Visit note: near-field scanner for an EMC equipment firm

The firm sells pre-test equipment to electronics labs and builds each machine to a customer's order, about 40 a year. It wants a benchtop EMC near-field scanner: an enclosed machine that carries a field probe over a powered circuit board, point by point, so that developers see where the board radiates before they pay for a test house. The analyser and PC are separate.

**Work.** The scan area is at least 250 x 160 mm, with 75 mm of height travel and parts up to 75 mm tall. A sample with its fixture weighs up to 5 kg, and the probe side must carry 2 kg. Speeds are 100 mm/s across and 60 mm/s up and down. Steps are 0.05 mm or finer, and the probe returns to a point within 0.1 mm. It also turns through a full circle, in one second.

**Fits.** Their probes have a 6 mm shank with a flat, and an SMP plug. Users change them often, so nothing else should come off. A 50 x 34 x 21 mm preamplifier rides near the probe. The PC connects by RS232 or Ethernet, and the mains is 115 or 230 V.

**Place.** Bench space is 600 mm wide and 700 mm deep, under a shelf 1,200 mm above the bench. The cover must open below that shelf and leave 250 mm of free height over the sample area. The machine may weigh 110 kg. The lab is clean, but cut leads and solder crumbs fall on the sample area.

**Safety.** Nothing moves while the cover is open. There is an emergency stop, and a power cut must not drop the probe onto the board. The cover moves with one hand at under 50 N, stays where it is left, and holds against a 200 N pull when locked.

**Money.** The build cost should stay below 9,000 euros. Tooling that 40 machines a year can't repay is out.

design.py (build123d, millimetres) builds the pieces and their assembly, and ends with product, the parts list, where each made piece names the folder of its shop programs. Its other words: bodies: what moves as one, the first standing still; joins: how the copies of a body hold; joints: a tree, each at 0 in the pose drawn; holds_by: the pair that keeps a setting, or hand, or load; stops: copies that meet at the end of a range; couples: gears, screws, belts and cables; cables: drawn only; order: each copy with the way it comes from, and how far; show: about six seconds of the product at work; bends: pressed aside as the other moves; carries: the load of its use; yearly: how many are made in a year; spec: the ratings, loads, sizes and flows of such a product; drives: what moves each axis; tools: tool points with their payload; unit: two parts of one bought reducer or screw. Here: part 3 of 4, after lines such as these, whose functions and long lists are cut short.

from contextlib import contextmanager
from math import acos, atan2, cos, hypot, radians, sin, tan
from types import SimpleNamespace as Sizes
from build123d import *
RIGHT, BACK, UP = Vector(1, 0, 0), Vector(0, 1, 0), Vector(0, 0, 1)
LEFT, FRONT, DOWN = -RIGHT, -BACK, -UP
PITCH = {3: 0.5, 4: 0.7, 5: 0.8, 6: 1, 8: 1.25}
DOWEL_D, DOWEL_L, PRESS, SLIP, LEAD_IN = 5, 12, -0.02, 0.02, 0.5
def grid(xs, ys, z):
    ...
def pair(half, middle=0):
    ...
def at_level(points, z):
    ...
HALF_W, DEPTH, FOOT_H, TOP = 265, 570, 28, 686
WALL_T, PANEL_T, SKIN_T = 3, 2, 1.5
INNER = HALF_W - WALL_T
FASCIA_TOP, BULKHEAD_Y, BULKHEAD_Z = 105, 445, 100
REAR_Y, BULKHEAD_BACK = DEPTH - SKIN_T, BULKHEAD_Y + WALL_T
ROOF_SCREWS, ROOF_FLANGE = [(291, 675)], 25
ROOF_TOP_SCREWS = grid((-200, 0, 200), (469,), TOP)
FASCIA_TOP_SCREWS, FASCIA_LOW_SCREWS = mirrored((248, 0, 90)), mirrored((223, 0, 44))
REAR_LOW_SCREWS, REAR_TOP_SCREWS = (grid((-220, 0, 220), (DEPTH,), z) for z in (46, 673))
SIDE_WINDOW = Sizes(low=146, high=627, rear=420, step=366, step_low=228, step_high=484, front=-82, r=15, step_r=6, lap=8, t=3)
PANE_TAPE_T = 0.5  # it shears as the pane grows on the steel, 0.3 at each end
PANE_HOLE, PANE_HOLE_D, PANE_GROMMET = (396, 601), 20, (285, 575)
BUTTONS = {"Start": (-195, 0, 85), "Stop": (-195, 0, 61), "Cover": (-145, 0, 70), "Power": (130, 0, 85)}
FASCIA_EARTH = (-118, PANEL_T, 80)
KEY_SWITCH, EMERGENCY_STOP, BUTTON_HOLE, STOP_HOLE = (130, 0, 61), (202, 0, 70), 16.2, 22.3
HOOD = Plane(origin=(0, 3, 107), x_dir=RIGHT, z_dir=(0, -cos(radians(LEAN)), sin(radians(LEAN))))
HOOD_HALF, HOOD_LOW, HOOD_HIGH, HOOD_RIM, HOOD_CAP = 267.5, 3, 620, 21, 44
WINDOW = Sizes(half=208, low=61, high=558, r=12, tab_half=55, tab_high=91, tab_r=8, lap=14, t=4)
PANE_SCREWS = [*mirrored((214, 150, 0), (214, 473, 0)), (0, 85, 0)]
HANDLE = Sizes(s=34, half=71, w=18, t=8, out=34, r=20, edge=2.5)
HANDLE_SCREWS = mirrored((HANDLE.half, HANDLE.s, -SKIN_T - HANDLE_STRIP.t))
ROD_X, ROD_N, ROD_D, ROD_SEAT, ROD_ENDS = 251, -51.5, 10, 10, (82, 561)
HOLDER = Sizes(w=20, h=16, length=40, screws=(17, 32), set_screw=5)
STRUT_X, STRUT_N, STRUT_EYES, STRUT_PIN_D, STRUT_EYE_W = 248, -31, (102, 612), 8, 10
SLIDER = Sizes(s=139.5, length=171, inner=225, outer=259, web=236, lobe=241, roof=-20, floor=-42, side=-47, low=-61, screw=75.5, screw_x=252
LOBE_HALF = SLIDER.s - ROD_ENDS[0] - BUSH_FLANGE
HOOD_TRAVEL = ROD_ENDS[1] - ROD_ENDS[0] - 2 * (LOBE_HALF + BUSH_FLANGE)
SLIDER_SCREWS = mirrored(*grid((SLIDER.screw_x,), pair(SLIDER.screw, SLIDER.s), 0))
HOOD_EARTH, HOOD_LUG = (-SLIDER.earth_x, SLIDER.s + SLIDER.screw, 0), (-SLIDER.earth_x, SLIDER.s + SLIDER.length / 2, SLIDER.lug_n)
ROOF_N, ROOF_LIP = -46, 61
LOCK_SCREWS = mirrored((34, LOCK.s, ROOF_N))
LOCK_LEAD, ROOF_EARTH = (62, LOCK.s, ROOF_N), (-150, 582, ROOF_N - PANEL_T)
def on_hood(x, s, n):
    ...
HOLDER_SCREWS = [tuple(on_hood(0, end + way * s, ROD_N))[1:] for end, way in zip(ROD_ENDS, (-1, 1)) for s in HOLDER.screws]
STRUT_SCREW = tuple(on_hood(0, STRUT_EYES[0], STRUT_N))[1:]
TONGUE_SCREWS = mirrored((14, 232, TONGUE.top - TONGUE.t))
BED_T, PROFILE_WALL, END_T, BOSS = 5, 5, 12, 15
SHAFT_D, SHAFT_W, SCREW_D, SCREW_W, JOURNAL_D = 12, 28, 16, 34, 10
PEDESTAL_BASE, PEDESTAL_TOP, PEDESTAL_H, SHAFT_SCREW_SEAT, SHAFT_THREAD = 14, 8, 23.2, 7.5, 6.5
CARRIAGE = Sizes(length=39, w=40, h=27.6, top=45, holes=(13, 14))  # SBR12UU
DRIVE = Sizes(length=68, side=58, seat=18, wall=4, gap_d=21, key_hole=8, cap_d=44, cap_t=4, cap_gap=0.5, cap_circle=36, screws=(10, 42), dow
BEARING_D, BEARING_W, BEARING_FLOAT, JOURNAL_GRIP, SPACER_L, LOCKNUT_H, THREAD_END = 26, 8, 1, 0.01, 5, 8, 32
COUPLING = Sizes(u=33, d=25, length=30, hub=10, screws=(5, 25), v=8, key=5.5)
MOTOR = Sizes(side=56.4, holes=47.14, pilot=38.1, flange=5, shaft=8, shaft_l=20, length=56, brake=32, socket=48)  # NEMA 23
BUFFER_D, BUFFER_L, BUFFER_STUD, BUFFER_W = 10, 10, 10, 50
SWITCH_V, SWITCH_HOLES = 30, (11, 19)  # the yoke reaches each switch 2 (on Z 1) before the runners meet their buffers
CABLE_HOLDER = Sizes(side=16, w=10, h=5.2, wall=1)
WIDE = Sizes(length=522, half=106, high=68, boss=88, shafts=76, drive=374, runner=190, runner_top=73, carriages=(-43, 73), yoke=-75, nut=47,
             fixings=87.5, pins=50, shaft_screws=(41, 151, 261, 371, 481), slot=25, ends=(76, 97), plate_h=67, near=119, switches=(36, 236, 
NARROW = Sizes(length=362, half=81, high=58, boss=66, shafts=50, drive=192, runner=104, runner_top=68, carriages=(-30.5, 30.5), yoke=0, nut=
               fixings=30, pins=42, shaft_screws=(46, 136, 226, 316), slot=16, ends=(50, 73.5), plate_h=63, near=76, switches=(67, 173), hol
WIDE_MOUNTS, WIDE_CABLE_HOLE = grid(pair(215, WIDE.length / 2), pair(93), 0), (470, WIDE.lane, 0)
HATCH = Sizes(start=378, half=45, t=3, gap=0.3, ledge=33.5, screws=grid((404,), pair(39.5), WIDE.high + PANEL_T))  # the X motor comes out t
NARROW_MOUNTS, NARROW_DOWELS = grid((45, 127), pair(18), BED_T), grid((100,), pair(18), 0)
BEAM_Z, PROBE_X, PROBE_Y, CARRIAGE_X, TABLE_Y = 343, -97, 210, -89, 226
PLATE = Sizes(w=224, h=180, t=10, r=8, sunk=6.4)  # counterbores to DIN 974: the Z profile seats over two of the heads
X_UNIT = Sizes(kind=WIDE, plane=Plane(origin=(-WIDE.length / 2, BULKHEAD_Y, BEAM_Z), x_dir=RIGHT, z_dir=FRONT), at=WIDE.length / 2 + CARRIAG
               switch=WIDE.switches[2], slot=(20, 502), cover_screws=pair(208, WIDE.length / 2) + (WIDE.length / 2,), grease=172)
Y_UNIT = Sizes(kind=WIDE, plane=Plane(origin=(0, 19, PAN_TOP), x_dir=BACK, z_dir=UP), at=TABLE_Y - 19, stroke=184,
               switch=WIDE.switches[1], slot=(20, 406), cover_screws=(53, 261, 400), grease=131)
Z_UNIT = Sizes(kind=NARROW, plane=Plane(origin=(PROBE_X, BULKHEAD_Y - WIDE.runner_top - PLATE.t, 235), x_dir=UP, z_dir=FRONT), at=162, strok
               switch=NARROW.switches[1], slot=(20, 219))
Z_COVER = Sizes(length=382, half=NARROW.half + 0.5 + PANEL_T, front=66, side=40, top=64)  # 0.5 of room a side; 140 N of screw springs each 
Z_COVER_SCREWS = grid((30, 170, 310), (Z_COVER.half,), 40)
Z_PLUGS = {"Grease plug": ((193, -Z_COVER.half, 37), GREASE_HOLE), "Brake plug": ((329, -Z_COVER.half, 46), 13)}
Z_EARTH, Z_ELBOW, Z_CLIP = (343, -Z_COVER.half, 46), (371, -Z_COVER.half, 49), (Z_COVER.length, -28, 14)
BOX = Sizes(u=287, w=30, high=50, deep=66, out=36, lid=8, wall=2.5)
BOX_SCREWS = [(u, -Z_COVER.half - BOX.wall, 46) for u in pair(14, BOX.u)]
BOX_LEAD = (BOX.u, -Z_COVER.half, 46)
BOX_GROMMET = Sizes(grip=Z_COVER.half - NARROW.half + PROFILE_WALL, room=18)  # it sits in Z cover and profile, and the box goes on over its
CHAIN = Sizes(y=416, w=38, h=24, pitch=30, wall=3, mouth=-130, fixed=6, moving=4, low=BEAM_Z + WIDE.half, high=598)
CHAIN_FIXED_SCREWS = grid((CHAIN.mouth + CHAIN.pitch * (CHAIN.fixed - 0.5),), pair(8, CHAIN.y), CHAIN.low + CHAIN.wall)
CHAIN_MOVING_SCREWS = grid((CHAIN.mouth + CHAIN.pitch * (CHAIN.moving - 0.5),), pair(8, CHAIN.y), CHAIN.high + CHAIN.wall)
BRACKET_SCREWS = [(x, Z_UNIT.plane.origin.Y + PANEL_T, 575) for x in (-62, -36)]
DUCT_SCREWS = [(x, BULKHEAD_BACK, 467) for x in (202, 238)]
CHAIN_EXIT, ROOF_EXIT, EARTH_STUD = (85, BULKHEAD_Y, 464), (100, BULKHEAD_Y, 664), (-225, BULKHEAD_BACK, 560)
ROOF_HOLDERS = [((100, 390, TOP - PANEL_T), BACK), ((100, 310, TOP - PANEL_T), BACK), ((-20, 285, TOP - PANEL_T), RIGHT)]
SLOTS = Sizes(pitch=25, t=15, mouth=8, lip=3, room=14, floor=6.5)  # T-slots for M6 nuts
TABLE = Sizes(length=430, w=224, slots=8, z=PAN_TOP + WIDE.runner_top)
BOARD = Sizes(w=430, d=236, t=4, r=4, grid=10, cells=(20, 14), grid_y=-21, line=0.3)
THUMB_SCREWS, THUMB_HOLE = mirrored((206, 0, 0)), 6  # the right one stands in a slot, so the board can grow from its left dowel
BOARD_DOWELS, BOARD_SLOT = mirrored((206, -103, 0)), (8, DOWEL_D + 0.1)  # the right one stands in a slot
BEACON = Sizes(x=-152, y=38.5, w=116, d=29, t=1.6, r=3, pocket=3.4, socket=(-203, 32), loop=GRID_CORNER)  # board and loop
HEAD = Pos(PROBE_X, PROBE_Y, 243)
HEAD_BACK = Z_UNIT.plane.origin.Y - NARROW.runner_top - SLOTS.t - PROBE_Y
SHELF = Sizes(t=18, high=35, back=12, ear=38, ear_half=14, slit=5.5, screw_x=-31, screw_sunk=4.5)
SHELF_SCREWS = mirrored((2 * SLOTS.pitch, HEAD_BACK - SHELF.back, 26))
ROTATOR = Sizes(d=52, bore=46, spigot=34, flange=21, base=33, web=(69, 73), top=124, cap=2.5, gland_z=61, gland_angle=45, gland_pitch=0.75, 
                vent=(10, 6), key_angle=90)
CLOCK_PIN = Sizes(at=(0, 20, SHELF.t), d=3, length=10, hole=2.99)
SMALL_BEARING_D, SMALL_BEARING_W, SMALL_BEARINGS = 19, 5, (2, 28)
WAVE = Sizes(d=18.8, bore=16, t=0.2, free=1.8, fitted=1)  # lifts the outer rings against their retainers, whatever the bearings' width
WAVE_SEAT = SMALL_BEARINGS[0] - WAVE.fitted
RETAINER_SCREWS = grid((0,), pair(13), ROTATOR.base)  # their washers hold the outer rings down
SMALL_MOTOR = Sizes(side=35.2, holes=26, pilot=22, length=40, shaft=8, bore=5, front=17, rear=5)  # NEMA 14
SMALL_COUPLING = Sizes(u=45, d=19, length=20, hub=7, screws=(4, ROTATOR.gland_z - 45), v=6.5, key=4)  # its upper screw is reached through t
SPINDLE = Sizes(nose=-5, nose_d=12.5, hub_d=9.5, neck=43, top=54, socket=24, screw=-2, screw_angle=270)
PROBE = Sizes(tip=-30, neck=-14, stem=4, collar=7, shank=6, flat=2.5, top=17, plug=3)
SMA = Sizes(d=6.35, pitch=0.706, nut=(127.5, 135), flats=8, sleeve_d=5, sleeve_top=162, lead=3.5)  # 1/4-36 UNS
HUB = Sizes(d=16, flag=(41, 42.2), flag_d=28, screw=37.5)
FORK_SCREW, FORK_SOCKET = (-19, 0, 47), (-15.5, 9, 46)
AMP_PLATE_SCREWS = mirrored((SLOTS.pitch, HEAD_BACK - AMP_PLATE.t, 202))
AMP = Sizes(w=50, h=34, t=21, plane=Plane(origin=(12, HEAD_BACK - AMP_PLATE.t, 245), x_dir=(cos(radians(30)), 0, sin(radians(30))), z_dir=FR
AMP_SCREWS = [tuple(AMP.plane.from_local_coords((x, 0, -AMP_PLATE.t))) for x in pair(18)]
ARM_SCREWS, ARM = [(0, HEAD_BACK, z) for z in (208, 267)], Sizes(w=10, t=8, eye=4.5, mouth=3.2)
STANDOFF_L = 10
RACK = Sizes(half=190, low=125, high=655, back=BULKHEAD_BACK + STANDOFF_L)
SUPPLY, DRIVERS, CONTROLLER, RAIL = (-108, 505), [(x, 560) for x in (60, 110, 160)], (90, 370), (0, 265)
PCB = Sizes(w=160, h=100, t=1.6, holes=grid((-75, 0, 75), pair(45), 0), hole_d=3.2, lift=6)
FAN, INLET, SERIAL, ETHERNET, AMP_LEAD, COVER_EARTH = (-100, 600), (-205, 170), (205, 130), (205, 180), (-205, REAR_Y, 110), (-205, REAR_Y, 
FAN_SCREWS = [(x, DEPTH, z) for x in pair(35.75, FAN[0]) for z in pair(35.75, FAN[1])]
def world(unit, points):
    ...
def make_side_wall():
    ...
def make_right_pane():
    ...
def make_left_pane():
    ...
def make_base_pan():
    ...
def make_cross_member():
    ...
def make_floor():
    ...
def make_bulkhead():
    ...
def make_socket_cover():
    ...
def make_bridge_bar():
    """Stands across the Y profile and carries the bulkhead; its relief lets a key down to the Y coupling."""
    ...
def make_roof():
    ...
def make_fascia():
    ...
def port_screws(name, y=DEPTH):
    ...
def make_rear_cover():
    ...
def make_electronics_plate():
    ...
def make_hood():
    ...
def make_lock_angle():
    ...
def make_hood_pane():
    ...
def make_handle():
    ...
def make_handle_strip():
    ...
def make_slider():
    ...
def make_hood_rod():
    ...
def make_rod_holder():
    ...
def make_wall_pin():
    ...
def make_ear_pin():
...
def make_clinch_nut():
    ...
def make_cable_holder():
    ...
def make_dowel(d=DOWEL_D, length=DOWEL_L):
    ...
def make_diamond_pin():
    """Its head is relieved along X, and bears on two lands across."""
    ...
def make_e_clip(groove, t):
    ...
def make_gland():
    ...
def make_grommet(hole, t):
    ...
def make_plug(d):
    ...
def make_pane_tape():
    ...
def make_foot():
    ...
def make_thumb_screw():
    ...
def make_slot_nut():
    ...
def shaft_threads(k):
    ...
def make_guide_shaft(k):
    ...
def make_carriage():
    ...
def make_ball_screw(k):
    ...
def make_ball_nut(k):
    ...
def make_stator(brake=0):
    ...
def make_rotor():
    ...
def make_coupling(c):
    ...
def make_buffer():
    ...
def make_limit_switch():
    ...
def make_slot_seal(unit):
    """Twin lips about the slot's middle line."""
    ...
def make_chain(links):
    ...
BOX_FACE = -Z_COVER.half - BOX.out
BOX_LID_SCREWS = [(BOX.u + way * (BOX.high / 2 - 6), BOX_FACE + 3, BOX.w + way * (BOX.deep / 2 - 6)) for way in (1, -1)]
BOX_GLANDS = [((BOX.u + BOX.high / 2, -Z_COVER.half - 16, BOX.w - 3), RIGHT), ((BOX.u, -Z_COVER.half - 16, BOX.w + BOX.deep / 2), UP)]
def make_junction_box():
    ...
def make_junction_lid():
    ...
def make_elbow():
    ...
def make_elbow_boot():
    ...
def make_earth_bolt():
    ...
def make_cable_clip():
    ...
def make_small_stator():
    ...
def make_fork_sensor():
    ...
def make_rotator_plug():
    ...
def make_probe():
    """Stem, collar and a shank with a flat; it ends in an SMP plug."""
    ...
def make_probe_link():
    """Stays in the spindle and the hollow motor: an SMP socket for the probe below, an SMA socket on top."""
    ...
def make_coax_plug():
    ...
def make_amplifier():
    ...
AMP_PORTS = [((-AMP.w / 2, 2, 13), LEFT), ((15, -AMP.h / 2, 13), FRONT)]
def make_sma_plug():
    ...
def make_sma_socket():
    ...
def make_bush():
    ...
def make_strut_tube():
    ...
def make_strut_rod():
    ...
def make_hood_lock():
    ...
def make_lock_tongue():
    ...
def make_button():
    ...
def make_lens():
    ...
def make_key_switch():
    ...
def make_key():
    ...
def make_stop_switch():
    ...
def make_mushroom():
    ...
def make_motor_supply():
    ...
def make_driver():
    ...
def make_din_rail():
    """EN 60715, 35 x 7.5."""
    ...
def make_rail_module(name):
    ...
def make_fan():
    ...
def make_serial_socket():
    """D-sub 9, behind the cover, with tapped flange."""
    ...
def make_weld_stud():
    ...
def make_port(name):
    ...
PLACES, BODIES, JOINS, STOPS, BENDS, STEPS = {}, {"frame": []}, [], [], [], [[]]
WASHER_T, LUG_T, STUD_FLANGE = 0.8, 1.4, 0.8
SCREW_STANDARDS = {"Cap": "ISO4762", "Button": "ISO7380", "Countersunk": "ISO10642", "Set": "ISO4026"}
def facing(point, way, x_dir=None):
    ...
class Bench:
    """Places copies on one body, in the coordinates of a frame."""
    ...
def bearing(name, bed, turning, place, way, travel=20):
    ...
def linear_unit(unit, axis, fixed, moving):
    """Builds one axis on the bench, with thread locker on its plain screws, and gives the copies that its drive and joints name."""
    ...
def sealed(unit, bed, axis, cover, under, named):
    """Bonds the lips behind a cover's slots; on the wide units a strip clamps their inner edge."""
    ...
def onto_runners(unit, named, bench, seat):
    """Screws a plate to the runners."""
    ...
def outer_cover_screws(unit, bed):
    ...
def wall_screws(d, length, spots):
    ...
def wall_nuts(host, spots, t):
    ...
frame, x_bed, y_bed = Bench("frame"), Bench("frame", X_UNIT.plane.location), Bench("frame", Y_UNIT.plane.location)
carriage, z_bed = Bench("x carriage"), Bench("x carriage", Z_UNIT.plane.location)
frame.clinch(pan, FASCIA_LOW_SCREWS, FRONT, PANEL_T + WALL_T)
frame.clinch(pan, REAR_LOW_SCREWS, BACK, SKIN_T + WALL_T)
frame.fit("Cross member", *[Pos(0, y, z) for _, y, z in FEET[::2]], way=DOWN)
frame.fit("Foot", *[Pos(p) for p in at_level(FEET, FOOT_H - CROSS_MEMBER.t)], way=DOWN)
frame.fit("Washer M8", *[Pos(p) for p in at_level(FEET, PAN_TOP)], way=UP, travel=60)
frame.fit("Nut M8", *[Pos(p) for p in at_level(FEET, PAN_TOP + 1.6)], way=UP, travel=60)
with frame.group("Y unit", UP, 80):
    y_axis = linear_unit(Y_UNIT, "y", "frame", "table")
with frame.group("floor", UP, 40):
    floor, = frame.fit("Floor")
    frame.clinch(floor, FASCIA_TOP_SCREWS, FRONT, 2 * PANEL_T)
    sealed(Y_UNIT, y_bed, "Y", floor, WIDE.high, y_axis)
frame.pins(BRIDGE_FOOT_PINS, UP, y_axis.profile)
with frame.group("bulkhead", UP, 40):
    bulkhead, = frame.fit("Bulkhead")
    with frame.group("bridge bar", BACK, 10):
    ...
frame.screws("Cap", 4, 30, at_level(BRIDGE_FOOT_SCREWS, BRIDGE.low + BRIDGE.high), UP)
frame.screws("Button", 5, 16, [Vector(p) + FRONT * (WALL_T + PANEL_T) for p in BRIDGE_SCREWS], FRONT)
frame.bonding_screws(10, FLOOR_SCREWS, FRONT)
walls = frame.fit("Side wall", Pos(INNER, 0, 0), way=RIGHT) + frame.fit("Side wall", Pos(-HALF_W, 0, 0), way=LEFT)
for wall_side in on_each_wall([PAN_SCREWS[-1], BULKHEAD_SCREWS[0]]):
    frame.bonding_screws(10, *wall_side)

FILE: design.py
# X axis and side panes
with frame.group("X unit", FRONT, 450):
    x_axis = linear_unit(X_UNIT, "x", "frame", "x carriage")
    x_bed.fit("Grommet 20", facing(WIDE_CABLE_HOLE, DOWN), way=DOWN, travel=10, join=(x_axis.profile, "snap"))
    with x_bed.group("X cover", UP, 20):
        sealed(X_UNIT, x_bed, "X", *x_bed.fit("X cover"), WIDE.high, x_axis)
    outer_cover_screws(X_UNIT, x_bed)
x_bed.screws("Button", 6, 16, at_level(WIDE_MOUNTS, -WALL_T), DOWN)
frame.fit("Fixed chain run", Pos(CHAIN.mouth, CHAIN.y, CHAIN.low), way=UP, travel=250)
frame.screws("Button", 4, 8, CHAIN_FIXED_SCREWS, UP)
for side, name, wall in zip((1, -1), ("Right pane", "Left pane"), walls):
    taped = side * (INNER - PANE_TAPE_T)
    with frame.group(name.lower(), [LEFT * (20 * side), FRONT * 450]):
        pane, = frame.fit(name, Pos(min(taped, taped - side * SIDE_WINDOW.t), 0, 0))
        tape, = frame.fit("Pane tape", Pos(min(taped, side * INNER), 0, 0), way=RIGHT * side, travel=10, join=(pane, "glue"))
    JOINS.append([tape, wall, "glue"])
frame.fit("Grommet 16", facing((taped, *PANE_GROMMET), LEFT), way=LEFT, travel=15, join=(pane, "snap"))
with frame.group("cable duct", UP, 250):
    frame.clinch(*frame.fit("Cable duct"), DUCT_SCREWS, BACK, WALL_T + SKIN_T)
frame.screws("Button", 4, 8, DUCT_SCREWS, BACK)
x_bed.fit("Motor hatch", way=[UP * 5, LEFT * 20, UP * 400])
x_bed.screws("Button", 4, 8, HATCH.screws, UP)

# table
table = Bench("table", Pos(0, TABLE_Y, TABLE.z))
with table.group("table", [UP * 15, FRONT * 350]):
    top, = table.fit("Table")
    table.dowels(at_level(BOARD_DOWELS, SLOTS.t), UP, top, BOARD.t)
onto_runners(Y_UNIT, y_axis, Bench("table", table.frame * Rot(0, 0, 90)), SLOTS.floor)
with table.group("beacon", UP, 600):
    beacon, = table.fit("Beacon board", Pos(BEACON.x, BEACON.y, SLOTS.t - BEACON.pocket), join=(top, "glue"))
    table.fit("Beacon socket", Pos(*BEACON.socket, SLOTS.t - BEACON.pocket + BEACON.t), way=UP, join=(beacon, "solder"))
table.fit("Coordinate board", Pos(0, 0, SLOTS.t), way=[UP * 20, FRONT * 350])
table.fit("Thumb screw", *[Pos(p) for p in at_level(THUMB_SCREWS, SLOTS.t + BOARD.t)], way=UP, travel=20)

# Z axis on the carriage plate
saddle = Bench("x carriage", X_UNIT.plane.location * Pos(X_UNIT.at, 0, WIDE.runner_top))
with saddle.group("carriage plate", UP, 400):
    plate, = saddle.fit("Carriage plate")
    z_bed.fit("Dowel", *[Pos(p) for p in at_level(NARROW_DOWELS, BED_T - DOWEL_L)], way=UP, travel=DOWEL_L, join=(plate, "press"))
onto_runners(X_UNIT, x_axis, saddle, PLATE.t - PLATE.sunk)
with z_bed.group("Z unit", UP, 400):
    z_axis = linear_unit(Z_UNIT, "z", "x carriage", "z slide")
    with carriage.group("chain bracket", BACK, 40):
        carriage.clinch(*carriage.fit("Chain bracket"), CHAIN_MOVING_SCREWS, UP, CHAIN.wall + PANEL_T)
    carriage.screws("Button", 4, 8, BRACKET_SCREWS, BACK)
    carriage.fit("Moving chain run", Pos(CHAIN.mouth, CHAIN.y, CHAIN.high), way=UP)
    carriage.screws("Button", 4, 8, CHAIN_MOVING_SCREWS, UP)
z_bed.screws("Cap", 6, 12, NARROW_MOUNTS, UP)
with z_bed.group("Z cover", UP, 350):
    z_cover, = z_bed.fit("Z cover")
    sealed(Z_UNIT, z_bed, "Z", z_cover, Z_COVER.front - PANEL_T, z_axis)
    elbow_place = facing(Z_ELBOW, FRONT, DOWN)
    z_bed.step(z_bed.put("Cable elbow", elbow_place) + z_bed.put("Elbow boot", elbow_place * facing((27, 0, 12), RIGHT)), FRONT, 10)
    z_bed.fit("Ring nut M12", elbow_place * Pos(0, 0, -PANEL_T - 3), way=BACK, travel=10)
    z_bed.clinch(z_cover, [Z_CLIP], RIGHT, PANEL_T)
    z_bed.fit("Cable clip", facing(Z_CLIP, RIGHT, FRONT), way=RIGHT, travel=10)
    z_bed.screws("Button", 4, 8, [Vector(Z_CLIP) + RIGHT * 2], RIGHT)
z_bed.screws("Button", 3, 6, Z_COVER_SCREWS, BACK)
z_bed.fit("Earth bolt", facing(Z_EARTH, FRONT), way=FRONT, travel=10)
for name, (spot, _) in Z_PLUGS.items():
    z_bed.fit(name, facing(spot, FRONT), way=FRONT, travel=10, join=(z_cover, "snap"))
z_bed.fit("Long grommet 12", facing(BOX_LEAD, FRONT), way=FRONT, travel=15, join=(z_axis.profile, "snap"))
from_the_side = [FRONT * 45, UP * 400]
with z_bed.group("junction box", from_the_side):
    z_bed.fit("Junction box")
    for spot, way in BOX_GLANDS:
        z_bed.fit("Gland", facing(spot, way), way=way, travel=10)
z_bed.screws("Button", 4, 10, BOX_SCREWS, FRONT, from_the_side)
z_bed.fit("Junction lid", way=from_the_side)
z_bed.screws("Cap", 3, 12, BOX_LID_SCREWS, FRONT, from_the_side)

# Z plate, rotator, probe and amplifier
slide, head, probe = Bench("z slide", Z_UNIT.plane.location * Pos(Z_UNIT.at, 0, NARROW.runner_top)), Bench("z slide", HEAD), Bench("probe", HEAD)
slide.fit("Z plate", way=UP, travel=320)
onto_runners(Z_UNIT, z_axis, slide, SLOTS.floor)
for points, way in ((SHELF_SCREWS, DOWN), (AMP_PLATE_SCREWS, UP)):
    head.fit("Slot nut", *[facing((x, HEAD_BACK + SLOTS.lip, z), FRONT, UP) for x, _, z in points], way=way, travel=25)

with head.group("probe head", FRONT, 300):
    shelf, = head.fit("Shelf")
    head.fit("Clock pin", Pos(Vector(CLOCK_PIN.at) + DOWN * (CLOCK_PIN.length / 2)), way=UP, travel=10, join=(shelf, "press"))
    with head.group("rotator", UP, 40):
        head.fit("Rotator base", join=(shelf, "clamp"))
        head.fit("Wave washer", Pos(0, 0, WAVE_SEAT), way=UP)
        with probe.group("spindle", UP, 45):  # the bearings are pressed on by their inner rings, and then slide into the base
            spindle, = probe.fit("Spindle")
            lower = bearing("Spindle bearing", head, probe, Pos(0, 0, SMALL_BEARINGS[0]), UP, 55)
            for bench, name in ((probe, "Spindle sleeve"), (head, "Bearing sleeve")):
                bench.fit(name, Pos(0, 0, SMALL_BEARINGS[0] + SMALL_BEARING_W), way=UP, travel=50)
            upper = bearing("Spindle bearing", head, probe, Pos(0, 0, SMALL_BEARINGS[1]), UP, 30)
            JOINS.extend([inner, spindle, "press"] for _, inner in (lower, upper))
        head.fit("Washer M4", *[Pos(p) for p in RETAINER_SCREWS], way=UP, travel=25)
        head.screws("Button", 4, 8, at_level(RETAINER_SCREWS, ROTATOR.base + WASHER_T), UP)
        probe.fit("Hub", way=UP, travel=25)
        head.fit("Fork sensor", way=LEFT, travel=20)
        head.screws("Cap", 3, 20, [FORK_SCREW], UP)
        coupling, = probe.fit("Spindle coupling", Pos(0, 0, SMALL_COUPLING.u) * Rot(0, 0, ROTATOR.gland_angle - 75), way=UP, travel=15, join=(spindle, "clamp"))
        with head.group("rotator motor", UP, 50):
            head.fit("Rotator tube")
            turn_motor = head.step(head.put("Rotator stator", Pos(0, 0, ROTATOR.web[1])) + probe.put("Rotator rotor", Pos(0, 0, ROTATOR.web[1] - SMALL_MOTOR.front)), UP, 85)
            head.screws("Flanged", 3, 8, grid(pair(SMALL_MOTOR.holes / 2), pair(SMALL_MOTOR.holes / 2), ROTATOR.web[0]), DOWN)
        JOINS.append([coupling, turn_motor[1], "clamp"])
        for angle in ROTATOR.screw_angles:
            head.screws("Button", 3, 8, *radial(angle, ROTATOR.d / 2, ROTATOR.screw_z))
        probe.fit("Probe link", way=UP, travel=110)
        (spot,), way = radial(ROTATOR.key_angle, HUB.d / 2, HUB.screw)
        probe.fit("Set screw M3x6", facing(spot, way), way=way, travel=ROTATOR.d / 2)
        (spot,), way = radial(ROTATOR.gland_angle, ROTATOR.d / 2, ROTATOR.gland_z)
        head.fit("Rotator plug", facing(spot, way, UP.cross(way)), way=way, travel=10)
        head.fit("Rotator cap", Pos(0, 0, ROTATOR.top), way=UP, travel=20)
        for angle in ROTATOR.screw_angles:
            head.screws("Button", 3, 8, *radial(angle, ROTATOR.d / 2, ROTATOR.top - ROTATOR.cap_spigot / 2))
        probe.step(probe.put("Coax plug") + probe.put("Plug sleeve", Pos(0, 0, SMA.nut[1])), UP, 10)
    head.screws("Cap", 4, 20, [(SHELF.screw_x, SHELF.screw_sunk - SHELF.ear_half, SHELF.t / 2)], FRONT)
head.screws("Button", 5, 20, SHELF_SCREWS, FRONT)
with head.group("amplifier", FRONT, 300):
    head.fit("Amplifier plate")
    head.step(head.put("Amplifier", AMP.plane.location) + head.put("Amplifier socket", *[AMP.plane.location * facing(*port) for port in AMP_PORTS]), FRONT, 20)
    head.fit("Guide arm", *[Pos(0, 0, z) for _, _, z in ARM_SCREWS], way=FRONT, travel=30)
    head.screws("Button", 3, 8, AMP_SCREWS, BACK)
    head.screws("Button", 3, 12, ARM_SCREWS, BACK)
head.fit("Washer M5", *[facing(p, FRONT) for p in AMP_PLATE_SCREWS], way=FRONT, travel=10)
head.screws("Button", 5, 12, [Vector(p) + FRONT for p in AMP_PLATE_SCREWS], FRONT)
probe.fit("Probe", way=DOWN, travel=30)
probe.screws("Set", 3, 4, *radial(SPINDLE.screw_angle, PROBE.flat + 4, SPINDLE.screw), [FRONT * 250])

# fascia, roof and rear cover
with frame.group("fascia", FRONT, 70):
    fascia, = frame.fit("Fascia")
    frame.fit("Earth stud", facing(FASCIA_EARTH, BACK), way=BACK, join=(fascia, "weld"))
    frame.stack(Vector(FASCIA_EARTH) + BACK * STUD_FLANGE, BACK, "Lock washer", "Earth lug", "Washer M4", "Nut M4")
    for name, spot in BUTTONS.items():
        frame.step(frame.put(f"{name} button", facing(spot, FRONT, RIGHT)) + frame.put(f"{name} lens", facing(spot, FRONT, RIGHT)), FRONT, 45)
    frame.step(frame.put("Key switch", facing(KEY_SWITCH, FRONT, RIGHT)) + frame.put("Key", facing(KEY_SWITCH, FRONT, RIGHT)), FRONT, 45)
    frame.step(frame.put("Emergency stop", facing(EMERGENCY_STOP, FRONT)) + frame.put("Mushroom", facing(EMERGENCY_STOP, FRONT)), FRONT, 55)
    frame.fit("Ring nut M16", *[facing((x, PANEL_T, z), BACK) for x, _, z in (*BUTTONS.values(), KEY_SWITCH)], way=BACK)
    frame.fit("Ring nut M22", facing(Vector(EMERGENCY_STOP) + BACK * PANEL_T, BACK), way=BACK, travel=55)
frame.screws("Button", 4, 8, FASCIA_TOP_SCREWS, FRONT)
frame.bonding_screws(10, FASCIA_LOW_SCREWS, FRONT)
hood, track = Bench("hood", HOOD.location), Bench("frame", HOOD.location)
with frame.group("roof", UP, 70):
    roof, = frame.fit("Roof")
    wall_nuts(roof, ROOF_SCREWS, PANEL_T)
    frame.clinch(roof, REAR_TOP_SCREWS, BACK, SKIN_T + PANEL_T)
    frame.fit("Cable holder", *[facing(spot, DOWN, along) for spot, along in ROOF_HOLDERS], way=DOWN, travel=70, join=(roof, "glue"))
    track.fit("Hood lock", way=UP)
    track.screws("Cap", 4, 16, at_level(LOCK_SCREWS, ROOF_N + 6), UP)
    track.fit("Nylon nut M4", *[facing(p, DOWN) for p in at_level(LOCK_SCREWS, ROOF_N - PANEL_T)], way=DOWN, travel=10)
    track.fit("Thin grommet 12", Pos(LOCK_LEAD), way=UP, travel=10, join=(roof, "snap"))
    track.earth_stud(ROOF_EARTH, DOWN, PANEL_T, 12)
wall_screws(4, 8, ROOF_SCREWS)
frame.screws("Button", 4, 8, ROOF_TOP_SCREWS, UP)
with frame.group("rear cover", BACK, 70):
    frame.fit("Rear cover")
    frame.fit("Fan", facing((FAN[0], REAR_Y, FAN[1]), BACK, LEFT), way=FRONT)
    frame.screws("Button", 4, 35, FAN_SCREWS, BACK)
    frame.fit("Nylon nut M4", *[facing((x, REAR_Y - 25, z), FRONT) for x, _, z in FAN_SCREWS], way=FRONT, travel=10)
    for name, (x, z) in (("Mains inlet", INLET), ("Ethernet socket", ETHERNET)):
        frame.fit(name, facing((x, DEPTH, z), BACK, LEFT), way=BACK, travel=65)
        frame.screws("Button", 3, 6, port_screws(name, DEPTH + 1.5), BACK)
        frame.fit("Nut M3", *[facing(p, FRONT, UP) for p in port_screws(name, REAR_Y)], way=FRONT, travel=65)
    frame.fit("Serial socket", facing((SERIAL[0], REAR_Y, SERIAL[1]), BACK, LEFT), way=FRONT, travel=65)
    frame.screws("Button", 3, 6, port_screws("Serial socket"), BACK)
    frame.fit("Gland", facing(AMP_LEAD, FRONT), way=FRONT, travel=10)
    frame.fit("Gland nut", facing(Vector(AMP_LEAD) + BACK * SKIN_T, BACK), way=BACK, travel=10)
    frame.earth_stud(COVER_EARTH, FRONT, SKIN_T, 12)
frame.screws("Button", 4, 8, REAR_LOW_SCREWS + REAR_TOP_SCREWS, BACK)

# hood, with its rods and gas springs
with hood.group("hood", [BACK * 20, UP * 120]):
    shell, = hood.fit("Hood")
    hood.fit("Lock angle", way=[FRONT * 5 + DOWN * 5, DOWN * 50], join=(shell, "weld"))
    hood.fit("Handle", Pos(0, HANDLE.s, 0), way=UP)
    hood.fit("Handle strip", Pos(0, HANDLE.s, -SKIN_T), way=DOWN)
    hood.screws("Button", 4, 12, HANDLE_SCREWS, DOWN)
    hood.fit("Hood pane", Pos(0, 0, -SKIN_T), way=DOWN, travel=60)
    hood.screws("Button", 4, 12, PANE_SCREWS, UP)
    hood.fit("Washer M4", *[facing(p, DOWN) for p in at_level(PANE_SCREWS, -SKIN_T - WINDOW.t)], way=DOWN, travel=10)
    hood.fit("Nylon nut M4", *[facing(p, DOWN) for p in at_level(PANE_SCREWS, -SKIN_T - WINDOW.t - WASHER_T)], way=DOWN, travel=10)
    level = Bench("hood")  # the tongue's screws lie inside the shut hood, and take a special key
    level.fit("Lock tongue", way=[-HOOD.y_dir * 10, -HOOD.z_dir * 60])
    level.fit("Washer M4", *[facing(p, DOWN) for p in TONGUE_SCREWS], way=DOWN, travel=10)
    level.fit("Security screw", *[facing(Vector(p) + DOWN * WASHER_T, DOWN) for p in TONGUE_SCREWS], way=DOWN, travel=10)
    for side, name in ((1, "right"), (-1, "left")):
        with hood.group(f"{name} slider", DOWN, 70):
            slider, = hood.fit("Slider", Pos(0, SLIDER.s, 0) * Rot(0, 0, 90 - 90 * side))
            bushes = [hood.fit("Bush", facing((side * ROD_X, SLIDER.s + way * LOBE_HALF, ROD_N), BACK * way), way=BACK * way, travel=50, join=(slider, "press"))[0] for way in (-1, 1)]
        track.fit("Hood rod", facing((side * ROD_X, sum(ROD_ENDS) / 2, ROD_N), BACK), way=FRONT, travel=580)
        for way, end, bush, at in zip((-1, 1), ROD_ENDS, bushes, (0, HOOD_TRAVEL)):
            holder, = track.fit("Rod holder", facing((side * ROD_X, end, ROD_N), UP * (-way * side), RIGHT * side), way=[BACK * (way * 12), DOWN * 30])
            track.screws("Set", 4, 4, [(side * (INNER - HOLDER.w), end + way * HOLDER.set_screw, ROD_N)], LEFT * side)
            STOPS.append({"joint": "hood", "at": at, "between": [bush, holder]})
        with hood.group(f"{name} gas spring", FRONT, 640):
            eyes = [facing((side * STRUT_X, s, STRUT_N), BACK, RIGHT) for s in STRUT_EYES]
            hood.step(track.put("Gas spring rod", eyes[0]) + hood.put("Gas spring tube", eyes[1]))
            for bench, pin, s in zip((track, hood), ("Wall pin", "Ear pin"), STRUT_EYES):
                place = facing((side * (STRUT_X + STRUT_EYE_W / 2), s, STRUT_N), RIGHT * side, UP)
                bench.fit(pin, place, way=RIGHT * side, travel=20)
                bench.fit("E-clip 6", place * Pos(0, 0, -STRUT_EYE_W - 0.92), way=DOWN, travel=15)
        hood.screws("Button", 5, 8, [(side * HOOD_HALF, STRUT_EYES[1], STRUT_N)], RIGHT * side)
    hood.screws("Button", 4, 10, SLIDER_SCREWS, UP)
    hood.bonding_screws(10, [HOOD_EARTH], UP)
    for name, under in (("Lock washer", 0), ("Earth lug", WASHER_T)):
        hood.fit(name, facing(Vector(HOOD_LUG) + BACK * under, BACK), way=[BACK * 10, DOWN * 60])
    hood.screws("Button", 4, 10, [Vector(HOOD_LUG) + BACK * (WASHER_T + LUG_T)], BACK, [BACK * 12, DOWN * 60])
wall_screws(4, 12, HOLDER_SCREWS)
wall_screws(5, 10, [STRUT_SCREW])


# ================================================================ cables
def lead(d, colour, *runs):
    """A cable through runs of (body, points), which heads at each point from its last neighbour to its next."""
    points = [(body, Vector(p)) for body, run in runs for p in run]
    ways = [(points[min(k + 1, len(points) - 1)][1] - points[max(k - 1, 0)][1]).normalized() for k in range(len(points))]
    return {"d": d, "finish": f"{colour} rubber", "through": [[body, [round(v, 1) for v in p], [round(v, 3) for v in way]] for (body, p), way in zip(points, ways)]}


def wire(d, colour, *points):
    return lead(d, colour, ("frame", points))


def on_head(*points):
    return [HEAD.position + Vector(p) for p in points]


def chain_bend(y):
    r, low = (CHAIN.high - CHAIN.low) / 2, CHAIN.low + CHAIN.h / 2
    return [(CHAIN.mouth - r * sin(radians(a)), y, low + r - r * cos(radians(a))) for a in (0, 45, 90, 135, 180)]


def through_chain(d, colour, lane, start, *runs):
    """From the rear compartment through the bulkhead and the energy chain to the carriage."""
    y, (x, _, z) = CHAIN.y + lane, CHAIN_EXIT
    x, bend = x - lane / 2, chain_bend(y)
    return lead(d, colour, ("frame", [*start, (x, 462, z), (x, BULKHEAD_Y, z), (x - 8, y + 8, z - 1), (x - 32, y, z - 3), (0, y, z - 3), (CHAIN.mouth / 2, y, z - 3), *bend[:3]]),
                ("x carriage", [*bend[3:], (CHAIN.mouth / 2, y, bend[-1][2]), (-12, y, bend[-1][2])]), *runs)


def coiled_cord():
    """The hood's earth cord, from the roof's lip to the left slider."""
    top, bottom, turns, r = Vector(-146, 550, -26), Vector(-222, 262, -24), 24, 7
    along = (bottom - top).normalized()
    across = along.cross(UP).normalized()
    coil = [on_hood(*(top + (bottom - top) * (k / 4 / turns) + (across * cos(radians(90 * k)) + UP * sin(radians(90 * k))) * r)) for k in range(4 * turns + 1)]
    start = [on_hood(*(Vector(ROOF_EARTH) + step)) for step in ((0, -4, -4.7), (1, -16, -3), (2, -25, 8))]
    tail = [on_hood(*(Vector(HOOD_LUG) + step)) for step in ((4, 30, 15), (11, 19, 15), (11, 9, 9), (4, 1.5, 0))]  # the last turn opens out toward the lug
    return lead(4, "grey", ("frame", [*start, *coil[:2 * turns]]), ("hood", [*coil[2 * turns:], *tail]))


IN_HOLDER = CABLE_HOLDER.wall + CABLE_HOLDER.h / 2


def along_bed(unit, switch, aside):
    """From the motor end of a wide unit through its cable holders to a limit switch."""
    k, w = unit.kind, BED_T + IN_HOLDER
    held = [(end, k.lane + aside, w) for u in k.holders if u > switch + 40 for end in pair(CABLE_HOLDER.side / 2, u)[::-1]]
    if switch > k.near:
        return world(unit, [*held, (switch + 24, k.lane + 2, w), (switch + 4, k.lane, w), (switch, SWITCH_V + 9, w), (switch, SWITCH_V + 3, w)])
    return world(unit, [*held, (switch + 48, k.lane - 8, w), (switch + 30, SWITCH_V - 14, w), (switch + 6, SWITCH_V - 16, w), (switch, SWITCH_V - 9, w), (switch, SWITCH_V - 3, w)])


def motor_socket(unit):
    """The way into the socket of a wide unit's motor."""
    return world(unit, [(WIDE.drive + DRIVE.length + MOTOR.socket, MOTOR.side / 2 + out, SCREW_W) for out in (10, -3)])


def under_roof(aside):
    """Through the bulkhead's top grommet and forward through the roof's holders."""
    x, _, z = ROOF_EXIT
    held = [(x + aside, end, top - IN_HOLDER) for (_, y, top), _ in ROOF_HOLDERS[:2] for end in pair(CABLE_HOLDER.side / 2, y)[::-1]]
    return [(x + aside, 462, z), (x + aside, 440, z), (x + aside, 418, z + 11), *held]


def amp_port(k, out):
    spot, way = AMP_PORTS[k]
    return HEAD.position + AMP.plane.from_local_coords(tuple(Vector(spot) + way * out))


# Connectors of the controller board, by their place on it.
SOCKETS = {"24 V": (72, -28), "X driver": (56, 42), "Y driver": (36, 42), "Z driver": (16, 42), "X switches": (-18, 42), "Y switches": (-56, 42), "Z head": (-72, 26), "rotator": (-72, -22),
           "buttons": (-54, -42), "safety": (-32, -42), "RS232": (-16, -42), "Ethernet": (18, -42), "lock": (54, -42), "fan": (72, 30), "brake": (72, 17)}


def socket(name):
    """The way onto one of the controller's connectors."""
    x, z = CONTROLLER[0] - SOCKETS[name][0], CONTROLLER[1] + SOCKETS[name][1]
    return [(x, RACK.back + PCB.lift + PCB.t + out, z) for out in (0, 25)]


def to_fascia(start, spot, length, lane):
    """Down behind the bulkhead and forward under the floor."""
    x, _, z = spot
    across = [(90, 490, 135), (-110, 488, 126)] if lane < 0 else []
    return wire(4, "grey", *start, (130, 500, 180), *across, (lane, 468, 88), (lane, 425, 62), (lane, 200, 60), (x, 90, z), (x, length, z))


def copies(name, piece):
    return [place * piece for place in PLACES[name]]


if __name__ == "__main__":
    assembly = Compound(children=[
        *copies("Base pan", make_base_pan()),  # Base pan
        *copies("Clinch nut", make_clinch_nut()),  # Clinch nut
        *copies("Cross member", make_cross_member()),  # Cross member
        *copies("Foot", make_foot()),  # Foot
        *copies("Washer M8", make_ring(8.4, 16, 1.6)),  # Washer M8
        *copies("Nut M8", make_nut(8, 13, 6.8)),  # Nut M8
        *copies("Wide profile", make_wide_profile()),  # Wide profile
        *copies("Dowel", make_dowel()),  # Dowel
        *copies("Diamond pin", make_diamond_pin()),  # Diamond pin
        *copies("Long shaft", make_guide_shaft(WIDE)),  # Long shaft
        *copies("Limit switch", make_limit_switch()),  # Limit switch
        *copies("Cable holder", make_cable_holder()),  # Cable holder
        *copies("Ball carriage", make_carriage()),  # Ball carriage
        *copies("Drive block", make_drive_block()),  # Drive block
        *copies("Thrust bearing outer ring", make_ring(15.7, BEARING_D, BEARING_W)),  # Thrust bearing outer ring
        *copies("Thrust bearing inner ring", make_ring(JOURNAL_D, 15.1, BEARING_W)),  # Thrust bearing inner ring
        *copies("Bearing cap", make_bearing_cap()),  # Bearing cap
        *copies("Long ball screw", make_ball_screw(WIDE)),  # Long ball screw
        *copies("Long ball nut", make_ball_nut(WIDE)),  # Long ball nut
        *copies("Wide yoke", make_wide_yoke()),  # Wide yoke
        *copies("Floating bearing outer ring", make_ring(15.7, BEARING_D, BEARING_W)),  # Floating bearing outer ring
        *copies("Floating bearing inner ring", make_ring(JOURNAL_D, 15.1, BEARING_W)),  # Floating bearing inner ring
        *copies("E-clip 7", make_e_clip(7, 0.9)),  # E-clip 7
        *copies("Bearing spacer", make_bearing_spacer()),  # Bearing spacer
        *copies("Locknut", make_nut(10, 16, LOCKNUT_H)),  # Locknut
        *copies("Coupling", make_coupling(COUPLING)),  # Coupling
        *copies("Motor stator", make_stator()),  # Motor stator
        *copies("Motor rotor", make_rotor()),  # Motor rotor
        *copies("Long runner", make_long_runner()),  # Long runner
        *copies("Wide end plate", make_wide_end_plate()),  # Wide end plate
        *copies("Motor end plate", make_motor_end_plate()),  # Motor end plate
        *copies("Stop cup", make_stop_cup()),  # Stop cup
        *copies("Buffer", make_buffer()),  # Buffer
        *copies("Y stop pillar", make_y_stop_pillar()),  # Y stop pillar
        *copies("Floor", make_floor()),  # Floor
        *copies("Y slot seal", make_slot_seal(Y_UNIT)),  # Y slot seal
        *copies("Y seal strip", make_y_seal_strip()),  # Y seal strip
        *copies("Bulkhead", make_bulkhead()),  # Bulkhead
        *copies("Bridge bar", make_bridge_bar()),  # Bridge bar
        *copies("Socket cover", make_socket_cover()),  # Socket cover
        *copies("Chain guide", make_chain_guide()),  # Chain guide
        *copies("Grommet 24", make_grommet(24, WALL_T)),  # Grommet 24
        *copies("Grommet 16", make_grommet(16, SIDE_WINDOW.t)),  # Grommet 16
        *copies("Lock washer", make_ring(4.3, 8, WASHER_T)),  # Lock washer
        *copies("Nut M4", make_nut(4, 7, 3.2)),  # Nut M4
        *copies("Earth lug", make_ring(4.3, 8, LUG_T)),  # Earth lug
        *copies("Washer M4", make_ring(4.3, 9, WASHER_T)),  # Washer M4
        *copies("Electronics plate", make_electronics_plate()),  # Electronics plate
        *copies("Standoff M4", make_ring(4, 7.1, STANDOFF_L)),  # Standoff M4
        *copies("Standoff M3", make_ring(3, 4.2, 8)),  # Standoff M3
        *copies("Motor supply", make_motor_supply()),  # Motor supply
        *copies("Stepper driver", make_driver()),  # Stepper driver
        *copies("Controller board", make_controller_board()),  # Controller board
        *copies("DIN rail", make_din_rail()),  # DIN rail
        *copies("Mains terminals", make_rail_module("Mains terminals")),  # Mains terminals
        *copies("Control supply", make_rail_module("Control supply")),  # Control supply
        *copies("Amplifier supply", make_rail_module("Amplifier supply")),  # Amplifier supply
        *copies("Safety relay", make_rail_module("Safety relay")),  # Safety relay
        *copies("Contactor", make_rail_module("Contactor")),  # Contactor
        *copies("Side wall", make_side_wall()),  # Side wall
        *copies("Grommet 20", make_grommet(20, BED_T)),  # Grommet 20
        *copies("X cover", make_x_cover()),  # X cover
        *copies("X slot seal", make_slot_seal(X_UNIT)),  # X slot seal
        *copies("X seal strip", make_x_seal_strip()),  # X seal strip
        *copies("Fixed chain run", make_chain(CHAIN.fixed)),  # Fixed chain run
        *copies("Cable duct", make_cable_duct()),  # Cable duct
        *copies("Motor hatch", make_motor_hatch()),  # Motor hatch
        *copies("Right pane", make_right_pane()),  # Right pane
        *copies("Left pane", make_left_pane()),  # Left pane
        *copies("Pane tape", make_pane_tape()),  # Pane tape
        *copies("Table", make_table()),  # Table
        *copies("Beacon board", make_beacon_board()),  # Beacon board
        *copies("Beacon socket", make_sma_socket()),  # Beacon socket
        *copies("Coordinate board", make_coordinate_board()),  # Coordinate board
        *copies("Thumb screw", make_thumb_screw()),  # Thumb screw
        *copies("Carriage plate", make_carriage_plate()),  # Carriage plate
        *copies("Narrow profile", make_narrow_profile()),  # Narrow profile
        *copies("Short shaft", make_guide_shaft(NARROW)),  # Short shaft
        *copies("Short ball screw", make_ball_screw(NARROW)),  # Short ball screw
        *copies("Short ball nut", make_ball_nut(NARROW)),  # Short ball nut
        *copies("Narrow yoke", make_narrow_yoke()),  # Narrow yoke
        *copies("Brake motor stator", make_stator(MOTOR.brake)),  # Brake motor stator
        *copies("Brake motor rotor", make_rotor()),  # Brake motor rotor
        *copies("Short runner", make_short_runner()),  # Short runner
        *copies("Narrow end plate", make_narrow_end_plate()),  # Narrow end plate
        *copies("Z stop pillar", make_z_stop_pillar()),  # Z stop pillar
        *copies("Chain bracket", make_chain_bracket()),  # Chain bracket
        *copies("Moving chain run", make_chain(CHAIN.moving)),  # Moving chain run
        *copies("Z cover", make_z_cover()),  # Z cover
        *copies("Z slot seal", make_slot_seal(Z_UNIT)),  # Z slot seal
        *copies("Cable elbow", make_elbow()),  # Cable elbow
        *copies("Elbow boot", make_elbow_boot()),  # Elbow boot
        *copies("Ring nut M12", make_ring(12, 16, 3)),  # Ring nut M12
        *copies("Cable clip", make_cable_clip()),  # Cable clip
        *copies("Earth bolt", make_earth_bolt()),  # Earth bolt
        *copies("Grease plug", make_plug(Z_PLUGS["Grease plug"][1])),  # Grease plug
        *copies("Brake plug", make_plug(Z_PLUGS["Brake plug"][1])),  # Brake plug
        *copies("Junction box", make_junction_box()),  # Junction box
        *copies("Gland", make_gland()),  # Gland
        *copies("Long grommet 12", make_grommet(12, BOX_GROMMET.grip)),  # Long grommet 12
        *copies("Junction lid", make_junction_lid()),  # Junction lid
        *copies("Z plate", make_z_plate()),  # Z plate
        *copies("Slot nut", make_slot_nut()),  # Slot nut
        *copies("Shelf", make_shelf()),  # Shelf
        *copies("Clock pin", make_dowel(CLOCK_PIN.d, CLOCK_PIN.length)),  # Clock pin
        *copies("Rotator base", make_rotator_base()),  # Rotator base
        *copies("Wave washer", make_wave_washer()),  # Wave washer
        *copies("Spindle bearing outer ring", make_ring(13.4, SMALL_BEARING_D, SMALL_BEARING_W)),  # Spindle bearing outer ring
        *copies("Spindle bearing inner ring", make_ring(JOURNAL_D, 12.9, SMALL_BEARING_W)),  # Spindle bearing inner ring
        *copies("Bearing sleeve", make_bearing_sleeve()),  # Bearing sleeve
        *copies("Spindle sleeve", make_spindle_sleeve()),  # Spindle sleeve
        *copies("Spindle", make_spindle()),  # Spindle
        *copies("Hub", make_hub()),  # Hub
        *copies("Spindle coupling", make_coupling(SMALL_COUPLING)),  # Spindle coupling
        *copies("Fork sensor", make_fork_sensor()),  # Fork sensor
        *copies("Rotator tube", make_rotator_tube()),  # Rotator tube
        *copies("Rotator stator", make_small_stator()),  # Rotator stator
        *copies("Rotator rotor", make_ring(SMALL_MOTOR.bore, SMALL_MOTOR.shaft, SMALL_MOTOR.front + SMALL_MOTOR.length + SMALL_MOTOR.rear)),  # Rotator rotor
        *copies("Rotator plug", make_rotator_plug()),  # Rotator plug
        *copies("Rotator cap", make_rotator_cap()),  # Rotator cap
        *copies("Probe", make_probe()),  # Probe
        *copies("Probe link", make_probe_link()),  # Probe link
        *copies("Coax plug", make_coax_plug()),  # Coax plug
        *copies("Plug sleeve", make_ring(SMA.lead, SMA.sleeve_d, SMA.sleeve_top - SMA.nut[1])),  # Plug sleeve
        *copies("Amplifier plate", make_amplifier_plate()),  # Amplifier plate
        *copies("Amplifier", make_amplifier()),  # Amplifier
        *copies("Amplifier socket", make_sma_plug()),  # Amplifier socket
        *copies("Guide arm", make_guide_arm()),  # Guide arm
        *copies("Washer M5", make_ring(5.3, 10, 1)),  # Washer M5
        *copies("Fascia", make_fascia()),  # Fascia
        *copies("Earth stud", make_weld_stud()),  # Earth stud
        *copies("Start button", make_button()),  # Start button
        *copies("Start lens", make_lens()),  # Start lens
        *copies("Stop button", make_button()),  # Stop button
        *copies("Stop lens", make_lens()),  # Stop lens
        *copies("Cover button", make_button()),  # Cover button
        *copies("Cover lens", make_lens()),  # Cover lens
        *copies("Power button", make_button()),  # Power button
        *copies("Power lens", make_lens()),  # Power lens
        *copies("Key switch", make_key_switch()),  # Key switch
        *copies("Key", make_key()),  # Key
        *copies("Emergency stop", make_stop_switch()),  # Emergency stop
        *copies("Mushroom", make_mushroom()),  # Mushroom
        *copies("Ring nut M16", make_ring(16, 21, 4)),  # Ring nut M16
        *copies("Ring nut M22", make_ring(22, 29, 5)),  # Ring nut M22
        *copies("Roof", make_roof()),  # Roof
        *copies("Hood lock", make_hood_lock()),  # Hood lock
        *copies("Nylon nut M4", make_nylon_nut()),  # Nylon nut M4
        *copies("Thin grommet 12", make_grommet(12, PANEL_T)),  # Thin grommet 12
        *copies("Rear cover", make_rear_cover()),  # Rear cover
        *copies("Fan", make_fan()),  # Fan
        *copies("Mains inlet", make_port("Mains inlet")),  # Mains inlet
        *copies("Nut M3", make_nut(3, 5.5, 2.4)),  # Nut M3
        *copies("Ethernet socket", make_port("Ethernet socket")),  # Ethernet socket
        *copies("Serial socket", make_serial_socket()),  # Serial socket
        *copies("Gland nut", make_nut(12, 15, 5)),  # Gland nut
        *copies("Hood", make_hood()),  # Hood
        *copies("Lock angle", make_lock_angle()),  # Lock angle
        *copies("Handle", make_handle()),  # Handle

        *copies("Handle strip", make_handle_strip()),  # Handle strip
        *copies("Hood pane", make_hood_pane()),  # Hood pane
        *copies("Lock tongue", make_lock_tongue()),  # Lock tongue
        *copies("Security screw", make_button_screw(4, 8)),  # Security screw
        *copies("Slider", make_slider()),  # Slider
        *copies("Bush", make_bush()),  # Bush
        *copies("Hood rod", make_hood_rod()),  # Hood rod
        *copies("Rod holder", make_rod_holder()),  # Rod holder
        *copies("Gas spring rod", make_strut_rod()),  # Gas spring rod
        *copies("Gas spring tube", make_strut_tube()),  # Gas spring tube
        *copies("Wall pin", make_wall_pin()),  # Wall pin
        *copies("E-clip 6", make_e_clip(6, 0.7)),  # E-clip 6
        *copies("Ear pin", make_ear_pin()),  # Ear pin
        *copies("Button screw M3x12", make_button_screw(3, 12)),  # Button screw M3x12
        *copies("Button screw M3x6", make_button_screw(3, 6)),  # Button screw M3x6
        *copies("Button screw M3x8", make_button_screw(3, 8)),  # Button screw M3x8
        *copies("Button screw M4x10", make_button_screw(4, 10)),  # Button screw M4x10
        *copies("Button screw M4x12", make_button_screw(4, 12)),  # Button screw M4x12
        *copies("Button screw M4x16", make_button_screw(4, 16)),  # Button screw M4x16
        *copies("Button screw M4x35", make_button_screw(4, 35)),  # Button screw M4x35
        *copies("Button screw M4x6", make_button_screw(4, 6)),  # Button screw M4x6
        *copies("Button screw M4x8", make_button_screw(4, 8)),  # Button screw M4x8
        *copies("Button screw M5x10", make_button_screw(5, 10)),  # Button screw M5x10
        *copies("Button screw M5x12", make_button_screw(5, 12)),  # Button screw M5x12
        *copies("Button screw M5x16", make_button_screw(5, 16)),  # Button screw M5x16
        *copies("Button screw M5x20", make_button_screw(5, 20)),  # Button screw M5x20
        *copies("Button screw M5x8", make_button_screw(5, 8)),  # Button screw M5x8
        *copies("Button screw M6x16", make_button_screw(6, 16)),  # Button screw M6x16
        *copies("Cap screw M3x12", make_cap_screw(3, 12)),  # Cap screw M3x12
        *copies("Cap screw M3x20", make_cap_screw(3, 20)),  # Cap screw M3x20
        *copies("Cap screw M4x16", make_cap_screw(4, 16)),  # Cap screw M4x16
        *copies("Cap screw M4x20", make_cap_screw(4, 20)),  # Cap screw M4x20
        *copies("Cap screw M4x30", make_cap_screw(4, 30)),  # Cap screw M4x30
        *copies("Cap screw M5x16", make_cap_screw(5, 16)),  # Cap screw M5x16
        *copies("Cap screw M5x20", make_cap_screw(5, 20)),  # Cap screw M5x20
        *copies("Cap screw M6x12", make_cap_screw(6, 12)),  # Cap screw M6x12
        *copies("Cap screw M6x16", make_cap_screw(6, 16)),  # Cap screw M6x16
        *copies("Countersunk screw M5x16", make_countersunk_screw(5, 16)),  # Countersunk screw M5x16
        *copies("Flanged screw M3x8", make_flanged_screw()),  # Flanged screw M3x8
        *copies("Set screw M3x6", make_set_screw(3, 6)),  # Set screw M3x6
        *copies("Set screw M3x4", make_set_screw(3, 4)),  # Set screw M3x4
        *copies("Set screw M4x16", make_set_screw(4, 16)),  # Set screw M4x16
        *copies("Set screw M4x4", make_set_screw(4, 4)),  # Set screw M4x4
    ])

PALE, RED = "#dcdad6 paint", "#6e1a2e paint"
DC01, S235, AL, EXTRUDED = "steel DC01", "mild steel S235", "aluminium 6061-T6", "aluminium 6063-T6"


def made(material, finish, *names):
    return {name: {"folder": name.lower().replace(" ", "_"), "material": material, "finish": finish} for name in names}


def bought(what, finish, grams, *threads, **more):
    return {"bought": what, "finish": finish, "grams": grams, **({"threads": list(threads)} if threads else {}), **more}


def thread(male, d, start, end, pitch=None):
    return {"male": male, "d": d, "pitch": pitch or PITCH[d], "from": list(start), "to": list(end)}


def tapped(d, points, way, depth, pitch=None):
    return [thread(False, d, p, Vector(p) - way * depth, pitch) for p in points]


def stud(d, length, pitch=None):
    return thread(True, d, (0, 0, 0), (0, 0, -length), pitch)


def ball_screw(length, k, grams):
    what = f"ball screw 16 x {k.lead}, {k.drive + 45} long, with preloaded flange nut"
    return {f"{length} ball screw": bought(what, "steel", grams, thread(True, 10, (0, 0, k.drive + 20), (0, 0, k.drive + THREAD_END), 1)), f"{length} ball nut": bought(what, "steel", 180)}


def axis_joints(axis, unit, fixed, moving):
    along, at = list(unit.plane.x_dir), world(unit, [(unit.at, 0, SCREW_W)])[0]
    return [{"name": axis, "type": "slide", "on": fixed, "moves": moving, "at": at, "axis": along, "range": AXES[axis].range},
            {"name": f"{axis} screw", "type": "hinge", "on": fixed, "moves": f"{axis} screw", "at": at, "axis": along}]


AXES = {"x": x_axis, "y": y_axis, "z": z_axis}
LEADS = {"x": WIDE.lead, "y": WIDE.lead, "z": NARROW.lead}
STEPPER, BRAKE_STEPPER = "stepper motor NEMA 23, 1.2 N m, 4 A", "stepper motor NEMA 23, 1.2 N m, 4 A, with 24 V spring-applied brake"
SMALL_STEPPER, GAS_SPRING = "hollow-shaft stepper motor NEMA 14, 0.18 N m, 1 A", "gas spring 8/19, stroke 370, 20 N, with 15 N friction brake"
THRUST_BEARING = "angular-contact ball bearing 7000, 10 x 26 x 8, universally matched, light preload"  # each pair is clamped back to back
BOX_TERMINALS = (4, 320, 522)
# Button heads and the M6 screws of the moving plates grip little metal, and stretch too little to stay tight. They are ordered with a dry patch, as adhesives crack PC.
PATCH, PATCHED = " with nylon patch to DIN 267-28", ("Button screw", "Cap screw M6")
LENSES = {"Start": "#3fae49", "Stop": "#d22a22", "Cover": "#e8d8b8", "Power": "#3fae49"}

product = {
    "name": "Benchtop EMC near-field scanner",
    "yearly": 40,
    "pieces": {
        **made(S235, PALE, "Side wall", "Base pan", "Bulkhead", "Cross member"),
        **made(DC01, PALE, "Roof", "Fascia", "Rear cover", "Chain bracket", "Cable duct"),
        **made(DC01, "#80868c paint", "Socket cover"),
        **made(S235, RED, "Motor hatch", "Lock angle"),
        **made(DC01, RED, "Hood", "Floor", "X cover", "Z cover", "Chain guide"),
        **made(DC01, "zinc steel", "Electronics plate", "Handle strip"),
        **made(S235, "zinc steel", "X seal strip", "Y seal strip"),
        **made("PC", "clear", "Hood pane", "Right pane", "Left pane"),
        **made("aluminium 6061-T4", "aluminium", "Handle"),
        **made(EXTRUDED, "aluminium", "Wide profile", "Table", "Z plate"),
        **made(EXTRUDED, RED, "Narrow profile"),
        **made("hardened shaft steel", "steel", "Hood rod"),
        **made(AL, RED, "Narrow end plate"),
        **made(AL, "aluminium", "Wide end plate", "Motor end plate", "Drive block", "Bearing cap", "Long runner", "Short runner", "Wide yoke", "Narrow yoke", "Y stop pillar", "Z stop pillar",
               "Carriage plate", "Slider", "Rod holder", "Bearing sleeve", "Spindle sleeve", "Hub", "Stop cup", "Bridge bar"),
        **made(AL, "#80868c paint", "Amplifier plate"),
        **made(AL, "#26262a paint", "Shelf", "Rotator base", "Rotator tube", "Rotator cap"),
        **made("acetal (POM)", "#26262a plastic", "Guide arm"),
        **made("stainless steel 303", "stainless steel", "Spindle", "Bearing spacer", "Wall pin", "Ear pin"),
        **made("acrylic", "#2c2b28 plastic", "Coordinate board"),
        **made("FR4", "green", "Controller board", "Beacon board"),
        **{name: {"bought": f"{SCREW_STANDARDS[name.split()[0]]} {name.split()[-1]}" + PATCH * name.startswith(PATCHED), "finish": "zinc steel"}
           for name in PLACES if name.split()[0] in SCREW_STANDARDS and " screw M" in name},
        **{name: {"bought": what} for name, what in {
            "Nut M3": "ISO4032 M3", "Nut M4": "ISO4032 M4", "Nut M8": "ISO4032 M8", "Nylon nut M4": "ISO10511 M4", "Clinch nut": "CLINCH M4",
            "Washer M4": "ISO7089 M4", "Washer M5": "ISO7089 M5", "Washer M8": "ISO7089 M8", "Dowel": f"ISO2338 {DOWEL_D}x{DOWEL_L}", "Clock pin": f"ISO2338 {CLOCK_PIN.d}x{CLOCK_PIN.length}",
            "E-clip 6": "DIN6799 6", "E-clip 7": "DIN6799 7", "Standoff M3": "STANDOFF M3x8", "Standoff M4": "STANDOFF M4x10",
            "Floating bearing inner ring": "BEARING 6000", "Floating bearing outer ring": "BEARING 6000",
            "Spindle bearing inner ring": "BEARING 6800", "Spindle bearing outer ring": "BEARING 6800"}.items()},
        "Gland": {"bought": "GLAND M12", "finish": "light grey plastic"},
        "Diamond pin": bought(f"diamond dowel pin {DOWEL_D} m6 x {DOWEL_L}, hardened and ground", "steel", 1.6),
        "Security screw": bought(f"tamper-proof button head M4x8, pin in its socket,{PATCH}", "stainless steel", 1.2, stud(4, 8)),
        "Flanged screw M3x8": bought(f"flanged button head screw ISO 7380-2 M3x8{PATCH}", "zinc steel", 0.6, stud(3, 8)),
        "Gland nut": bought("gland locknut M12x1.5", "light grey plastic", 0.5, thread(False, 12, (0, 0, 0), (0, 0, 5), 1.5), material="PA6"),
        "Locknut": bought("bearing locknut M10x1 with locking screw", "blackened steel", 9, thread(False, 10, (0, 0, 0), (0, 0, LOCKNUT_H), 1)),
        "Cable holder": bought("self-adhesive cable holder 16 x 16", "black plastic", 1, material="PA6"),
        "Thrust bearing inner ring": bought(THRUST_BEARING, "steel", 6),
        "Thrust bearing outer ring": bought(THRUST_BEARING, "steel", 14),
        "Wave washer": bought(f"wave spring washer for ball bearings, {WAVE.d} x {WAVE.bore} x {WAVE.t}, three waves, {WAVE.free} high when free, 15 N/mm", "blackened steel", 0.12, material="spring steel"),
        **ball_screw("Long", WIDE, 580), **ball_screw("Short", NARROW, 310),
        **{f"{length} shaft": bought(f"pre-drilled linear shaft 12 h6, induction hardened to 60 HRC, {k.length - 2 * END_T - 2} long", "chrome", grams, *tapped(4, shaft_threads(k), DOWN, SHAFT_THREAD))
           for length, k, grams in (("Long", WIDE, 440), ("Short", NARROW, 295))},
        "Ball carriage": bought("open linear ball bearing block SBR12UU", "aluminium", 100, *tapped(5, carriage_holes(0, CARRIAGE.top - SHAFT_W), UP, 12)),
        "Motor stator": bought(STEPPER, "black paint", 720), "Motor rotor": bought(STEPPER, "steel", 29),
        "Brake motor stator": bought(BRAKE_STEPPER, "black paint", 1080), "Brake motor rotor": bought(BRAKE_STEPPER, "steel", 29),
        "Rotator stator": bought(SMALL_STEPPER, "black paint", 190, *tapped(3, grid(pair(SMALL_MOTOR.holes / 2), pair(SMALL_MOTOR.holes / 2), 0), DOWN, 5)),
        "Rotator rotor": bought(SMALL_STEPPER, "steel", 15),
        "Coupling": bought("flexible clamp coupling 25 x 30, bores 8 and 8", "aluminium", 32),
        "Spindle coupling": bought("flexible clamp coupling 19 x 20, bores 8 and 8, hollow", "aluminium", 11),
        "Buffer": bought(f"rubber buffer {BUFFER_D} x {BUFFER_L} with M4 stud", "black rubber", 3, stud(4, BUFFER_STUD)),
        "Limit switch": bought("inductive limit switch 24 V, flat, 12 x 30, 2 mm on all metals", "orange plastic", 15),  # senses the yoke across 1 mm, without touching it
        **{f"{axis} slot seal": bought(f"twin-lip slot seal, PTFE-filled NBR, cut to length for {axis}", "black rubber", grams, material="rubber NBR") for axis, grams in (("X", 30), ("Y", 25), ("Z", 8))},
        "Fixed chain run": bought("energy chain 38 x 24, R75, with end brackets", "black plastic", 115, material="PA6"),
        "Moving chain run": bought("energy chain 38 x 24, R75, with end brackets", "black plastic", 95, material="PA6"),
        "Junction box": bought("junction box 66 x 50 x 36 with terminals", "light grey plastic", 55, *tapped(3, [(u, BOX_FACE + BOX.lid, w) for u, _, w in BOX_LID_SCREWS], FRONT, 10),
                               *[t for spot, way in BOX_GLANDS for t in tapped(12, [spot], way, BOX.wall, 1.5)], material="PC"),
        "Junction lid": bought("junction box 66 x 50 x 36 with terminals", "light grey plastic", 20, material="PC"),
        "Cable elbow": bought("elbow cable gland M12 with boot", "chrome", 30, stud(12, 7, 1)), "Elbow boot": bought("elbow cable gland M12 with boot", "black rubber", 3),
        **{f"Ring nut M{d}": bought(f"ring nut M{d}x1", "black plastic", 2, thread(False, d, (0, 0, 0), (0, 0, high), 1)) for d, high in ((12, 3), (16, 4), (22, 5))},
        "Earth bolt": bought("earthing bolt M4 with ring terminal", "brass", 4, stud(4, 7), material="brass C360"),
        "Earth stud": bought("weld stud M4x10, ISO 13918", "copper", 1.1, thread(True, 4, (0, 0, STUD_FLANGE), (0, 0, 10)), material=S235),
        "Earth lug": bought("crimp ring lug M4", "tin", 0.4, material="copper"),
        "Lock washer": bought("toothed lock washer DIN 6798 A4.3", "zinc steel", 0.2),
        "Pane tape": bought(f"clear double-sided acrylic foam tape {SIDE_WINDOW.lap} x {PANE_TAPE_T}, cut to length", "clear", 6, material="foam"),
        "Cable clip": bought("P-clip for 4.5 mm cable", "black plastic", 1, material="PA6"),
